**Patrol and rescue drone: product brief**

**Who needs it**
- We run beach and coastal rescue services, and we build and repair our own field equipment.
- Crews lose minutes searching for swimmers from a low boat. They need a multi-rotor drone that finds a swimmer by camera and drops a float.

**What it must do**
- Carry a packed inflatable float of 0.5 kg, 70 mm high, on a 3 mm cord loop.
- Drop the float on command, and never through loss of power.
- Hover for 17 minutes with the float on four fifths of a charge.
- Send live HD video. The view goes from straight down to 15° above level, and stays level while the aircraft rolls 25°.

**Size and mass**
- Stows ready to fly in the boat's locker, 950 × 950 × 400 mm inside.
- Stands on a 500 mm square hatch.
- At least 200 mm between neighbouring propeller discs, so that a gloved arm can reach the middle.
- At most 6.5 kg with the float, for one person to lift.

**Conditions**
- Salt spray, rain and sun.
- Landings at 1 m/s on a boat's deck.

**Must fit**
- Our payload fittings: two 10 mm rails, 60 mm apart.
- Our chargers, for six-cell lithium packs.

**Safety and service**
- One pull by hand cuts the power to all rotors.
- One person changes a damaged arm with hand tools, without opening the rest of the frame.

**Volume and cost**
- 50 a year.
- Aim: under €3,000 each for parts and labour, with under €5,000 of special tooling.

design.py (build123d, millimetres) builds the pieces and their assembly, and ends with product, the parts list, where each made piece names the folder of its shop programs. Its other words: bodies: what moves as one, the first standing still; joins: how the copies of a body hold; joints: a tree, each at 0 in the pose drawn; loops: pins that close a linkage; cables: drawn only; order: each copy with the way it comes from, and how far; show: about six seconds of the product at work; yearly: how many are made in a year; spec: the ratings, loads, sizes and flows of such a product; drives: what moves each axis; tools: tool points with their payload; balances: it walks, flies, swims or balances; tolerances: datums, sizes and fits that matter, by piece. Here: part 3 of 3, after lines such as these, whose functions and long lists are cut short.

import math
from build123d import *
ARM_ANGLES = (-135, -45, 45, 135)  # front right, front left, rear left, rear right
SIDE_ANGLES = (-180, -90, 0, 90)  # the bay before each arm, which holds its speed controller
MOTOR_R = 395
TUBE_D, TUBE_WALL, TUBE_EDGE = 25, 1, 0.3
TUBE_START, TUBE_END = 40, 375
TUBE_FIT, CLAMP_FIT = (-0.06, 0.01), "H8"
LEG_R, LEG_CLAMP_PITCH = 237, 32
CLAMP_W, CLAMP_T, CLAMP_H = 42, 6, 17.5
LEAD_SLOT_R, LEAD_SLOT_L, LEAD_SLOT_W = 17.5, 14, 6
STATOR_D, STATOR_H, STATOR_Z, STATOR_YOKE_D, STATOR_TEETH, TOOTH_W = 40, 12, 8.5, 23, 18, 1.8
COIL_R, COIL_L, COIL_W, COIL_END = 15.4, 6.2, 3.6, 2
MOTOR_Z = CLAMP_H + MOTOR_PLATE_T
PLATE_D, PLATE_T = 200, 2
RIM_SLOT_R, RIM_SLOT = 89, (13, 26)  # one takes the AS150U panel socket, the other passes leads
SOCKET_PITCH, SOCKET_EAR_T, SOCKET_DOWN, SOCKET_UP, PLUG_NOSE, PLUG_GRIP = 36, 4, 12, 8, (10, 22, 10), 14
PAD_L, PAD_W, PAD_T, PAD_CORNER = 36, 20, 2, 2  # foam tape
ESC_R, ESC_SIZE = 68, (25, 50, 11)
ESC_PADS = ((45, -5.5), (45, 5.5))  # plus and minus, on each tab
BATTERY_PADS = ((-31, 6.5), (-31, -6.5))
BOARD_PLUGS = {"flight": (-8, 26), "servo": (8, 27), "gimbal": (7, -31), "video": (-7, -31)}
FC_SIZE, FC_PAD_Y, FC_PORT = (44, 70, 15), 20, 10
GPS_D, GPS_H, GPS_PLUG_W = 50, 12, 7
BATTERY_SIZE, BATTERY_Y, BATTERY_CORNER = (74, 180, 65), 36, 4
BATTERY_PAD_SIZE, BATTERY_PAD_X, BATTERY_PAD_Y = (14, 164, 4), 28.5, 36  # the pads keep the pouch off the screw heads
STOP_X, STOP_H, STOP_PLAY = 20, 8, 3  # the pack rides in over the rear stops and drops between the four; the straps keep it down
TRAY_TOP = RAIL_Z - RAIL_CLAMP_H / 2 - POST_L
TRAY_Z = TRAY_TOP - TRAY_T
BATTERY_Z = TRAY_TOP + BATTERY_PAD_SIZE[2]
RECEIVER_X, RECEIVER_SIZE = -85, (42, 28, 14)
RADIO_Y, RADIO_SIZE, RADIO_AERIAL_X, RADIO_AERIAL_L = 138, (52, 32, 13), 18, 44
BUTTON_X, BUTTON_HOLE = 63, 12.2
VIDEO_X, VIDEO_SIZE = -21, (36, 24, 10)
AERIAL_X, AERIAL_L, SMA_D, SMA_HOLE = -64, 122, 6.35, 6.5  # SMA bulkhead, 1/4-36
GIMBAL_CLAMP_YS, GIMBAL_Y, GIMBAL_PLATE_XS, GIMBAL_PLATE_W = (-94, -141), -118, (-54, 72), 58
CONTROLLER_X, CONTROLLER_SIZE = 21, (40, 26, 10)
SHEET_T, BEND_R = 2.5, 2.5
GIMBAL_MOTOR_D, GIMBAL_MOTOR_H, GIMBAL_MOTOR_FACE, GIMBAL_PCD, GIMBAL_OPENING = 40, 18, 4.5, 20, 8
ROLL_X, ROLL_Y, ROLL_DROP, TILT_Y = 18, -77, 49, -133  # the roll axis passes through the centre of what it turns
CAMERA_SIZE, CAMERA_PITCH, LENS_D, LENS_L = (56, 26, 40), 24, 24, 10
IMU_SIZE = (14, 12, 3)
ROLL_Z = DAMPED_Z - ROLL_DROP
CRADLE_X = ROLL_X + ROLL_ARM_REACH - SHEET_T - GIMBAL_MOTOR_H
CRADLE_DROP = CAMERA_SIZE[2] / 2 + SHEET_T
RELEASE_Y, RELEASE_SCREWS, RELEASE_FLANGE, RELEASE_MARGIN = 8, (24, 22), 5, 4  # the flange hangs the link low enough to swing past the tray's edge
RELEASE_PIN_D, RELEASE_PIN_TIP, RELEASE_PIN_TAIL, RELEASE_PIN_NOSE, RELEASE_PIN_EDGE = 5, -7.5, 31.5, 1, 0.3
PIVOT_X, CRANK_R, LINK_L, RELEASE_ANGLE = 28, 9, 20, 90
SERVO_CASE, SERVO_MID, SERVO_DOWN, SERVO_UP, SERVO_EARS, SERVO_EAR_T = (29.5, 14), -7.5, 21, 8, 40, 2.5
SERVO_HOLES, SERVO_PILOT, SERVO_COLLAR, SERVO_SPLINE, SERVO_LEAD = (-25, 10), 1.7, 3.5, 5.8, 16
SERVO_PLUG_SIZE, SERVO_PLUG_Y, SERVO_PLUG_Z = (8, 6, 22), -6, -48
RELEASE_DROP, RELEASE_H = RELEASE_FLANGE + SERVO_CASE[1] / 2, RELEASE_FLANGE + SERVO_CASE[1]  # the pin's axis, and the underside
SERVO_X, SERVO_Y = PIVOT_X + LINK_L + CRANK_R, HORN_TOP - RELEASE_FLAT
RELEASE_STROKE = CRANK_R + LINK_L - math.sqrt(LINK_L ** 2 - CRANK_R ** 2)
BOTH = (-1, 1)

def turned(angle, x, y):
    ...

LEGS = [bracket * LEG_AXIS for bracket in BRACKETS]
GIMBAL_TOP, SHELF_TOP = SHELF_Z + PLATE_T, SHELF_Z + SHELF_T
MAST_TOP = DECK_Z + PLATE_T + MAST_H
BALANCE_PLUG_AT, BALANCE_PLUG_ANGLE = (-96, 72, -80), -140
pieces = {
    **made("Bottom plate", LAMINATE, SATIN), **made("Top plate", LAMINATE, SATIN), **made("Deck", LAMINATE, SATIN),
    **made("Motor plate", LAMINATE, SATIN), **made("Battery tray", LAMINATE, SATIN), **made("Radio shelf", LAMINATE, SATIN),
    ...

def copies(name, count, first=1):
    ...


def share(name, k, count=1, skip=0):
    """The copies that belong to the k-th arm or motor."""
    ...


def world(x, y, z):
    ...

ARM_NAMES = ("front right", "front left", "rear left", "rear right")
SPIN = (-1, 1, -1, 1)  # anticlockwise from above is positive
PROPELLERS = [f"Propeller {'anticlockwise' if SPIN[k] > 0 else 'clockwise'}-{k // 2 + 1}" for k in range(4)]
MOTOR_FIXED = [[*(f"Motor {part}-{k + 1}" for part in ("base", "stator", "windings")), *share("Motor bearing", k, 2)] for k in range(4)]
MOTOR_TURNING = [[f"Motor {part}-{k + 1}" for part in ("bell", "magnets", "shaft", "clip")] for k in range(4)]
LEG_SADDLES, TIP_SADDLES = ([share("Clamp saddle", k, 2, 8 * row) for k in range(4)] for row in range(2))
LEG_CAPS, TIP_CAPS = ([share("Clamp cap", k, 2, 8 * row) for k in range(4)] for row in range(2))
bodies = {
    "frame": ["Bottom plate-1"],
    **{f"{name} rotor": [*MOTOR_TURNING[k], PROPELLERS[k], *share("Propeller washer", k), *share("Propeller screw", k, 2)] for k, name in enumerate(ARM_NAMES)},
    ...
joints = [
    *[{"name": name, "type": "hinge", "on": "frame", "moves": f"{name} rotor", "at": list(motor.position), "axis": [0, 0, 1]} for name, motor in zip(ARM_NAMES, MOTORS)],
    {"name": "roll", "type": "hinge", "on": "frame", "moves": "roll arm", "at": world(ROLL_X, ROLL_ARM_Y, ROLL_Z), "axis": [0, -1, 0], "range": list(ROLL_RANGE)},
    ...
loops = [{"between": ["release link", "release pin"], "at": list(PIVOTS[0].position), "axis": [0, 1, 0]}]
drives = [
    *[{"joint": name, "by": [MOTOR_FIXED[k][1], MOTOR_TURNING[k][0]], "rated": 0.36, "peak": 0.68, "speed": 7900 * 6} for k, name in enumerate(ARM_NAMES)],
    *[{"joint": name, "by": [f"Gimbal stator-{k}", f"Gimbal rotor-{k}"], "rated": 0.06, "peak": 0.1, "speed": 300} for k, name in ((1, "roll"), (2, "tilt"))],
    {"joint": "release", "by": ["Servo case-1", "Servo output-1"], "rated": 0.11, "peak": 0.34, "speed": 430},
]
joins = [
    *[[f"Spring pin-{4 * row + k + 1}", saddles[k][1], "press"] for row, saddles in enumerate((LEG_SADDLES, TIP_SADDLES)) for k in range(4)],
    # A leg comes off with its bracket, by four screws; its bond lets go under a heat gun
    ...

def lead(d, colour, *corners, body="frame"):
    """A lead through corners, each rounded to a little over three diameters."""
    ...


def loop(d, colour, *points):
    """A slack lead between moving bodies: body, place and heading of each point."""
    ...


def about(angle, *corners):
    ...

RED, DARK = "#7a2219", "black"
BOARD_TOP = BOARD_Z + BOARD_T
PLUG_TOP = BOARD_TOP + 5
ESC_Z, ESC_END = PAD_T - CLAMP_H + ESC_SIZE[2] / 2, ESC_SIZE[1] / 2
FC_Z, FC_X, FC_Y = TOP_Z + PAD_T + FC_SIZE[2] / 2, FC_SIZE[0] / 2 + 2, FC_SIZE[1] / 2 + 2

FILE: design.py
WINDOW_R, BAY_Z = 58, 12  # leads pass the top plate at this radius, and cross the bays at this height
PAIR_RISE, PAIR_PITCH, PAIR_STEPS = 23.5, 5, 8  # the battery's pair arches so high over its ends, its leads so far apart
PAIR_EASE = 0.95  # by this share its twist eases toward the soldered ends
BOX_Z = GIMBAL_TOP + PAD_T + VIDEO_SIZE[2] / 2
RECEIVER_Z = TRAY_TOP + PAD_T + RECEIVER_SIZE[2] / 2
BATTERY_SIDE, BATTERY_REAR, LEAD_Z = -BATTERY_SIZE[0] / 2, BATTERY_Y + BATTERY_SIZE[1] / 2, BATTERY_Z + BATTERY_SIZE[2] - 18
PLUG_END = -CLAMP_H - SOCKET_DOWN - PLUG_GRIP
TILT_STATOR_X, ROLL_STATOR_Y = CRADLE_X + GIMBAL_MOTOR_H - 2, ROLL_Y - SHEET_T - 2


def drive_leads(k):
    """Supply, signal and phases of one speed controller."""
    side, arm, out = SIDE_ANGLES[k], ARM_ANGLES[k], []
    # In the first bay the supply dips under the battery's pair, and the signal rises beside it
    rise, over_pad, signal_z, port = (23, 12, BAY_Z + 2, -FC_PORT) if k == 0 else (20, 20, 4, 0)
    for s, colour, (x, y) in zip(BOTH, (RED, DARK), ESC_PADS):
        turn = [(ESC_R + 7 * s, -ESC_END, ESC_Z), (ESC_R + 7 * s, -ESC_END - 10, ESC_Z), (ESC_R + 7 * s, -ESC_END - 10, ESC_Z + rise)]
        out.append(lead(3, colour, *about(side, *turn, (x, y, ESC_Z + over_pad), (x, y, BOARD_TOP))))
    out.append(lead(2, "white", *about(side, (ESC_R, -ESC_END, ESC_Z), (ESC_R, -ESC_END - 8, ESC_Z), (ESC_R, -ESC_END - 8, signal_z), (WINDOW_R, port, signal_z), (WINDOW_R, port, FC_Z), ((FC_X, FC_Y)[k % 2], port, FC_Z))))
    for s in (-1, 0, 1):
        x, z, up = ESC_R + 6 * s, 8.6 + 2.6 * s, MOTOR_R + LEAD_SLOT_R
        out.append(lead(2.4, DARK, *about(side, (x, ESC_END, ESC_Z), (x, ESC_END + 8, ESC_Z), (x, ESC_END + 8, z), (x, 8, z), (8, 8, z - 2)),
                        *about(arm, (TUBE_START + 10, 0, 2.6 * s), (TUBE_END + 10, 0, 2.6 * s), (up, 2.6 * s, 2.6 * s), (up, 2.6 * s, MOTOR_Z + STATOR_Z - COIL_END - 1))))
    return out


def twisted_lead(pad, colour):
    """From the battery socket to its pad. Plus and minus are twisted one whole turn, so that their field cancels at the compass."""
    x, y = pad
    start, end = Vector(-RIM_SLOT_R, 0, SOCKET_UP - CLAMP_H), Vector(x, 0, BOARD_TOP)

    def at(arch):
        fork = math.cos(arch) ** 4  # the leads part only near their ends
        off = y * fork + math.copysign(PAIR_PITCH / 2, y) * (1 - fork)
        across, outward = turned(math.degrees(PAIR_EASE * math.sin(2 * arch) - 2 * arch), off, 0)
        return start + (end - start) * math.sin(arch / 2) ** 2 + Vector(-outward * math.cos(arch), across, (PAIR_RISE + outward) * math.sin(arch))

    steps = [math.pi * k / PAIR_STEPS for k in range(PAIR_STEPS + 1)]
    return loop(5, colour, *[("frame", at(arch), (at(arch + 0.01) - at(arch - 0.01)).normalized()) for arch in steps])


def plug(name, z):
    return (*BOARD_PLUGS[name], z)


SERVO_WAYS = (  # from the board to the in-line plug, and the servo's own lead
    (plug("servo", PLUG_TOP), plug("servo", BAY_Z + 2), (36, 0, BAY_Z + 2), (RIM_SLOT_R, SERVO_PLUG_Y, BAY_Z - 4), (RIM_SLOT_R, SERVO_PLUG_Y, SERVO_PLUG_Z + SERVO_PLUG_SIZE[2] / 2)),
    ((RIM_SLOT_R, SERVO_PLUG_Y, SERVO_PLUG_Z - SERVO_PLUG_SIZE[2] / 2), (RIM_SLOT_R, SERVO_PLUG_Y, -75), (80, RELEASE_Y + SERVO_Y + SERVO_LEAD, TRAY_Z - RELEASE_DROP),
     (SERVO_X + SERVO_MID + SERVO_CASE[0] / 2, RELEASE_Y + SERVO_Y + SERVO_LEAD, TRAY_Z - RELEASE_DROP)))
RADIO_Z = SHELF_TOP + PAD_T + RADIO_SIZE[2] / 2

# Supply rails, and what hangs on them:
#   22.2 V, 135 A peak, 41 A in hover with the float: battery - AS150U plug (pulled, it cuts all drives) - twisted 10 AWG pair
#     - power board with its current shunts - a 14 AWG pair to each 40 A speed controller - three 16 AWG phases inside the arm to its motor.
#     The flight pack has no cut-out and the motor branches no fuse, for either would drop the aircraft. The speed controllers limit their current;
#     the flight controller reads volts and amps, cuts the current back to 70 A within 10 s, turns home at 21.6 V and lands at 21 V; the charger watches the cells through the balance plug.
#   Each of the three converters has a fuse of its own:
#   5 V, 0.8 A of 2 A, power board "flight" plug: flight controller, and through it satellite receiver, control receiver and telemetry radio
#   5 V, 1 A at stall, power board "servo" plug: through the in-line plug to the release servo, whose pulses come from the flight controller through the board
#   12 V, 2 A of 3 A, power board "gimbal" and "video" plugs: gimbal controller (roll motor, tilt motor, inertial sensor); video transmitter (camera, aerial)
#   Signals of the flight controller: one lead to each speed controller, one to the gimbal controller, and the arming button, which stops all throttle pulses
# The board's four plugs are packed with silicone grease and stay in: each of their leads has a second plug at its far end, where a finger reaches it.
# A lead of several cores is one cable here, and cable ties and the phases' 3.5 mm bullet plugs are left out
cables = [
    *[cable for k in range(4) for cable in drive_leads(k)],
    *[lead(5, colour, (BATTERY_SIDE, BATTERY_REAR - 15 + 4 * s, LEAD_Z), (-70 - 6 * s, BATTERY_REAR - 15 + 4 * s, LEAD_Z), (-RIM_SLOT_R + 6 * s, 40, LEAD_Z - 3 * s), (-RIM_SLOT_R, -5.5 * s, LEAD_Z - 3 * s), (-RIM_SLOT_R, -5.5 * s, PLUG_END))
      for s, colour in zip(BOTH, (RED, DARK))],
    *[twisted_lead(pad, colour) for pad, colour in zip(BATTERY_PADS, (RED, DARK))],
    loop(3, DARK, ("frame", (BATTERY_SIDE, BATTERY_REAR - 5, LEAD_Z - 14), (-1, 0, 0)), ("frame", BALANCE_PLUG_AT, (*turned(BALANCE_PLUG_ANGLE, 1, 0), 0))),
    lead(3, DARK, plug("flight", PLUG_TOP), plug("flight", BAY_Z), (-FC_PORT, WINDOW_R + 4, BAY_Z - 3), (-FC_PORT, WINDOW_R + 4, FC_Z), (-FC_PORT, FC_Y, FC_Z)),
    *[lead(1.2, colour, *[(x, y + s, z) for x, y, z in way]) for way in SERVO_WAYS for s, colour in ((-1.25, "white"), (0, RED), (1.25, DARK))],
    *[lead(2, RED, plug(name, PLUG_TOP), plug(name, BAY_Z + 2), (BOARD_PLUGS[name][0], -70, BAY_Z + 2), (x, -PLATE_D / 2 + 8, BAY_Z), (x, -PLATE_D / 2 + 8, BOX_Z + 5), (x, y, BOX_Z))
      for name, x, y in (("gimbal", CONTROLLER_X - 8, GIMBAL_Y + CONTROLLER_SIZE[1] / 2 + 2), ("video", VIDEO_X, GIMBAL_Y + VIDEO_SIZE[1] / 2 + 2))],
    lead(2, DARK, (FC_PORT, -FC_Y, FC_Z), (FC_PORT, -WINDOW_R, FC_Z), (FC_PORT, -WINDOW_R, BAY_Z), (CONTROLLER_X + 8, -PLATE_D / 2 + 12, BAY_Z), (CONTROLLER_X + 8, -PLATE_D / 2 + 12, BOX_Z + 5), (CONTROLLER_X + 8, GIMBAL_Y + CONTROLLER_SIZE[1] / 2 + 2, BOX_Z)),
    lead(2.5, DARK, (FC_X, -FC_PORT, FC_Z), (42, -FC_PORT, FC_Z), (42, 0, MAST_TOP + PAD_T + 3), (GPS_D / 2 + 2, 0, MAST_TOP + PAD_T + 3)),
    lead(2, DARK, (-FC_X, -FC_PORT, FC_Z), (-WINDOW_R, -FC_PORT, FC_Z), (-WINDOW_R, -FC_PORT, BAY_Z), (-104, -26, BAY_Z - 6), (-104, -26, -70), (RECEIVER_X + 10, 34, -84), (RECEIVER_X + 10, 34, RECEIVER_Z), (RECEIVER_X + 10, RECEIVER_SIZE[1] / 2 + 2, RECEIVER_Z)),
    loop(1.2, "#8a8474", ("frame", (RECEIVER_X, RECEIVER_SIZE[1] / 2, RECEIVER_Z), (0, 1, 0)), ("frame", (-112, 60, RECEIVER_Z), (-1, 0, 0)), ("frame", (-187, -28, RECEIVER_Z), (-0.3, -1, 0)), ("frame", (-195, -115, RECEIVER_Z), (0.1, -1, 0))),
    lead(2.5, DARK, (FC_PORT, FC_Y, FC_Z), (FC_PORT, WINDOW_R, FC_Z), (FC_PORT, WINDOW_R, BAY_Z - 4), (-30, 92, BAY_Z - 6), (-52, 124, BAY_Z - 4), (-40, 146, 22), (-16, 166, 18),
         (0, 170, RADIO_Z), (0, RADIO_Y + RADIO_SIZE[1] / 2 + 2, RADIO_Z)),
    *[lead(1.4, DARK, (FC_X, FC_PORT + s, FC_Z), (WINDOW_R, FC_PORT + s, FC_Z), (WINDOW_R, FC_PORT + s, BAY_Z), (RIM_SLOT_R + s, 7, BAY_Z - 4), (RIM_SLOT_R + s, 7, -58), (BUTTON_X + 2.5 * s, RADIO_Y, -58), (BUTTON_X + 2.5 * s, RADIO_Y, SHELF_TOP - 23)) for s in BOTH],
    loop(2, DARK, ("frame", (VIDEO_X - VIDEO_SIZE[0] / 2 - 2, GIMBAL_Y, BOX_Z), (-1, 0, 0)), ("frame", (AERIAL_X + SMA_D / 2, GIMBAL_Y, BOX_Z), (-1, 0, 0))),
    lead(2.5, DARK, (CONTROLLER_X + CONTROLLER_SIZE[0] / 2 + 2, GIMBAL_Y, BOX_Z), (84, GIMBAL_Y, BOX_Z), (84, GIMBAL_Y, -64), (66, ROLL_STATOR_Y, ROLL_Z), (ROLL_X + GIMBAL_MOTOR_D / 2, ROLL_STATOR_Y, ROLL_Z)),
    loop(3, DARK, ("frame", (CONTROLLER_X + 8, GIMBAL_Y - CONTROLLER_SIZE[1] / 2 - 2, BOX_Z), (0, -1, 0)), ("frame", (34, -170, -36), (0.2, -0.3, -1)),
         ("roll arm", (TILT_STATOR_X - 2, TILT_Y - 41, ROLL_Z + 16), (0.1, 0.2, -1)), ("roll arm", (TILT_STATOR_X, TILT_Y - GIMBAL_MOTOR_D / 2, ROLL_Z), (0, 1, 0))),
    loop(3, DARK, ("frame", (VIDEO_X, GIMBAL_Y - VIDEO_SIZE[1] / 2 - 2, BOX_Z), (0, -1, 0)), ("frame", (-28, -172, -38), (-0.4, 0, -1)),
         ("roll arm", (-55, TILT_Y - 20, ROLL_Z - 2), (0, 1, -0.4)), ("camera", (-CAMERA_SIZE[0] / 2 - 2, TILT_Y, ROLL_Z), (1, 0, 0))),
    loop(1.6, DARK, ("frame", (CONTROLLER_X - 8, GIMBAL_Y - CONTROLLER_SIZE[1] / 2 - 2, BOX_Z), (0, -1, 0)), ("frame", (-8, -166, -34), (-1, 0, -0.6)),
         ("roll arm", (-44, TILT_Y - 12, ROLL_Z + 4), (0, 0.5, -1)), ("camera", (-28, TILT_Y, ROLL_Z - CRADLE_DROP - 5), (1, 0, 0)), ("camera", (-16, TILT_Y + 6, ROLL_Z - CRADLE_DROP - 3), (1, 0, 0.1)),
         ("camera", (-IMU_SIZE[0] / 2, TILT_Y + 5, ROLL_Z - CRADLE_DROP - IMU_SIZE[2] / 2), (1, 0, 0))),
]


# Order of assembly

ABOVE, BELOW, FRONT, REAR, LEFT, RIGHT = (0, 0, 1), (0, 0, -1), (0, -1, 0), (0, 1, 0), (1, 0, 0), (-1, 0, 0)


def put(what, way=None, travel=40):
    names = [what] if isinstance(what, str) else list(what)
    return {"put": names, "from": list(way), "travel": travel} if way else {"put": names}


def group(name, *steps):
    return {"group": name, "steps": list(steps)}


def arm_steps(k):
    n, name = k + 1, ARM_NAMES[k]
    out, across = (*turned(ARM_ANGLES[k], 1, 0), 0), (*turned(ARM_ANGLES[k], 0, 1), 0)
    down_leg = tuple(Plane(LEGS[k]).z_dir)
    return group(
        f"{name} arm", put(f"Arm tube-{n}"), put(f"Root sleeve-{n}", [-v for v in out], 60), put(f"End plug-{n}", out, 15),
        put(LEG_SADDLES[k], BELOW), put(f"Spring pin-{n}", BELOW, 10), put(LEG_CAPS[k], ABOVE),
        group(f"{name} leg", put(f"Leg bracket-{n}"), put(f"Leg tube-{n}", down_leg), put(f"Leg screw-{n}", across),
              put(f"Leg nut-{n}", [-v for v in across], 15), put(f"Foot-{n}", down_leg, 20)),
        put(f"@{name} leg", BELOW, 20), put(share("Leg clamp screw", k, 4), ABOVE),
        # The four tip screws stand in the motor plate, and are the pilots for saddles and caps
        group(f"{name} motor", put(f"Motor plate-{n}"), put(MOTOR_FIXED[k] + MOTOR_TURNING[k], ABOVE, 10), put(share("Motor screw", k, 4), BELOW, 12),
              put(share("Tip screw", k, 4), ABOVE, 45), put(TIP_SADDLES[k], BELOW), put(f"Spring pin-{4 + n}", BELOW, 10)),
        put(f"@{name} motor", ABOVE), put(TIP_CAPS[k], BELOW), put(share("Tip nut", k, 4), BELOW, 15))


def root_steps(k):
    """One arm is laid in its saddles, keyed and clamped before the next comes."""
    return [arm_steps(k), put(f"@{ARM_NAMES[k]} arm", ABOVE), put(f"Key screw-{k + 1}", BELOW, 15), put(share("Root cap", k, 2), ABOVE, 20), put(share("Root screw", k, 4), ABOVE, 20)]


camera_mount = group(
    "camera mount", put("Roll arm-1"),
    group("cradle", put("Cradle-1"), put(["Gimbal stator-2", "Gimbal rotor-2"], LEFT, 10), put(share("Rotor screw", 1, 4), RIGHT, 10)),
    group("roll motor", put(["Gimbal stator-1", "Gimbal rotor-1"])), put("@roll motor", REAR, 10), put(share("Rotor screw", 0, 4), FRONT, 10),
    put("@cradle", FRONT, 60), put("Stop post-2", RIGHT, 25), put([*share("Stator screw", 1, 4), "Stop screw-2"], LEFT, 25),
    group("roll bracket", put("Roll bracket-1"), put("Damped plate-1", ABOVE, 10), put(copies("Bracket screw", 2), ABOVE, 15), put(copies("Bracket nut", 2), BELOW, 10)),
    put("@roll bracket", REAR), put("Stop post-1", FRONT, 25), put([*share("Stator screw", 0, 4), "Stop screw-1"], REAR, 25),
    put(["Camera-1", "Lens-1"], FRONT), put([*copies("Camera screw", 2), "Inertial sensor-1"], BELOW, 10),
    put(copies("Damper", 4), ABOVE, 10))

tray = group(
    "tray", put("Battery tray-1"), put([*copies("Tray post", 4), *copies("Battery stop", 4), *copies("Battery pad", 2), "Foam pad-8"], ABOVE, 10),
    put([*copies("Tray screw", 4), *copies("Battery stop screw", 4)], BELOW, 15), put("Control receiver-1", ABOVE, 20),
    group("release", put("Release housing-1"), put(["Servo case-1", "Servo output-1"], BELOW, 20), put(copies("Servo screw", 2), FRONT, 15),
          put("Release pin-1", RIGHT, 50), put("Release link-1", FRONT, 20), put(copies("Link screw", 2), FRONT, 10)),
    put("@release", BELOW, 10), put(copies("Housing screw", 4), ABOVE, 15), put(copies("Housing nut", 4), BELOW))

carrier = group(
    "carrier", put(copies("Rail", 2)), put(copies("Rail clamp", 2), FRONT, 130),
    *[step for k in range(4) for step in (group(f"hanger {k + 1}", put(f"Rail hanger-{k + 1}"), put(f"Rail bush-{k + 1}", FRONT if k < 2 else REAR, 12)), put(f"@hanger {k + 1}", FRONT if k < 2 else REAR, 80))],
    put(copies("Rail clamp", 2, 3), REAR, 70), put(copies("Rail clamp", 4, 5), FRONT, 70), put(copies("Rail clamp", 2, 9), REAR, 25),
    tray, put("@tray", BELOW, 20), put(copies("Post screw", 4), ABOVE, 25),
    put(["Gimbal plate-1", "Radio shelf-1"], ABOVE, 15), put(copies("Rail screw", 6), ABOVE, 25), put(copies("Rail nut", 6), BELOW, 10),
    put("Arming button-1", ABOVE, 30), put("Button nut-1", BELOW, 30), put("Video aerial-1", BELOW, 15), put("Aerial nut-1", ABOVE, 15),
    put(copies("Safety post", 2), BELOW, 10), put(copies("Safety screw", 2), ABOVE, 10),
    put(copies("Foam pad", 3, 9), ABOVE, 10), put(["Telemetry radio-1", "Video transmitter-1", "Gimbal controller-1"], ABOVE, 20),
    camera_mount, put("@camera mount", BELOW, 30), put(copies("Safety washer", 2), BELOW, 10), put(copies("Safety screw", 2, 3), BELOW, 10))

order = [
    put("Bottom plate-1"),
    *[step for k in range(8) for step in (put(f"Root saddle-{k + 1}", ABOVE, 20), put(share("Bottom screw", k, 2), BELOW, 10))],
    put(copies("Board screw", 4), BELOW, 20), put(copies("Board spacer", 4), ABOVE, 15), put("Power board-1", ABOVE, 15), put(copies("Board nut", 4), ABOVE, 10),
    put("Battery socket-1", ABOVE, 20), put(copies("Socket screw", 2), BELOW, 10), put(copies("Foam pad", 4), ABOVE, 20), put(copies("Speed controller", 4), ABOVE, 20),
    # The ten heavy leads are now soldered from below, through the windows, with hot air to warm the planes; the joints are looked over and sealed with silicone
    *[step for k in range(4) for step in root_steps(k)],
    carrier, put("@carrier", BELOW, 80), put(copies("Hanger screw", 8), ABOVE, 15),
    # The hub is still open from above while the phases and the board's four leads are plugged in
    put("Servo plug-1", LEFT, 30),
    group("top", put("Top plate-1"), put([*copies("Deck spacer", 4), *copies("Dome nut", 4), "Dome gasket-1"], ABOVE, 10), put(copies("Spacer screw", 4), BELOW, 10)),
    put("@top", ABOVE, 20), put(copies("Top screw", 16), ABOVE, 15),
    put(copies("Foam pad", 2, 5), ABOVE), put("Flight controller-1", ABOVE),
    group("deck", put("Deck-1"), put(copies("Mast screw", 2), BELOW, 12), put("Mast-1", ABOVE, 10), put(copies("Mast nut", 2), ABOVE, 8), put("Foam pad-7", ABOVE, 10), put("Satellite receiver-1", ABOVE, 10)),
    put("@deck", ABOVE, 10), put(copies("Deck screw", 4), ABOVE, 15),
    # The two plugs come on the battery's own leads
    {"put": ["Battery-1"], "path": [[0, 0, STOP_H - BATTERY_PAD_SIZE[2] + 0.5], [0, 220, 0]]},
    {"put": copies("Strap", 2), "in_place": "threaded"}, put("Balance plug-1", BELOW, 60), put("Battery plug-1", BELOW, 15),
    put("Dome-1", ABOVE, 80), put(copies("Dome screw", 4), ABOVE, 15),
    put(PROPELLERS, ABOVE, 15), put(copies("Propeller washer", 4), ABOVE, 10), put(copies("Propeller screw", 8), ABOVE, 15),
]


def act(turns, seconds, **move):
    return {"move": {**{name: 360 * turns * way for name, way in zip(ARM_NAMES, SPIN)}, **move}, "seconds": seconds, "steady": True}


CORD = world(0, RELEASE_Y, TRAY_Z - RELEASE_DROP + RELEASE_PIN_D / 2)

product = {
    "name": "Patrol and rescue quadcopter",
    "yearly": 50,
    "pieces": pieces,
    "bodies": bodies,
    "joints": joints,
    "loops": loops,
    "drives": drives,
    "joins": joins,
    "cables": cables,
    "order": order,
    "tolerances": {
        "Arm tube": {"features": [{"at": [LEG_R, TUBE_D / 2, 0], "size": list(TUBE_FIT)}]},
        **{half: {"features": [{"at": [0, *turned(45, TUBE_D / 2, 0)], "size": CLAMP_FIT}]} for half in ("Clamp saddle", "Clamp cap", "Root saddle", "Root cap")}},
    "balances": True,
    "tools": [{"on": "Release pin-1", "at": CORD, "payload_kg": 0.5}],
    "show": [act(1, 1), act(4, 1, tilt=40, roll=30), act(7, 1.2, tilt=-40, roll=-30), act(10, 1, tilt=-90, roll=0), act(12, 0.7, release=RELEASE_ANGLE), act(16, 1.4, tilt=0, release=0)],
    "spec": {
        "grams": 5000,
        "volts": 22.2, "watts": 910, "run_hours": 0.31,  # in hover with the float, on four fifths of 355 Wh; without it 790 W and 0.36 h
        "work": [{"drive": "release", "by": "motor", "out": "pin", "travel": round(RELEASE_STROKE, 1), "newtons": 9, "rated": 110}],
        "loads": [  # full thrust on one of the four like arms, the battery in a deck landing at 1 m/s (18 g), and the float at three times its weight
            {"on": "Motor base-1", "newtons": 30, "way": list(ABOVE)},
            {"on": "Battery-1", "newtons": 340, "way": list(BELOW)}, {"on": "Release pin-1", "newtons": 15, "way": list(BELOW), "at": CORD}],
    },
}
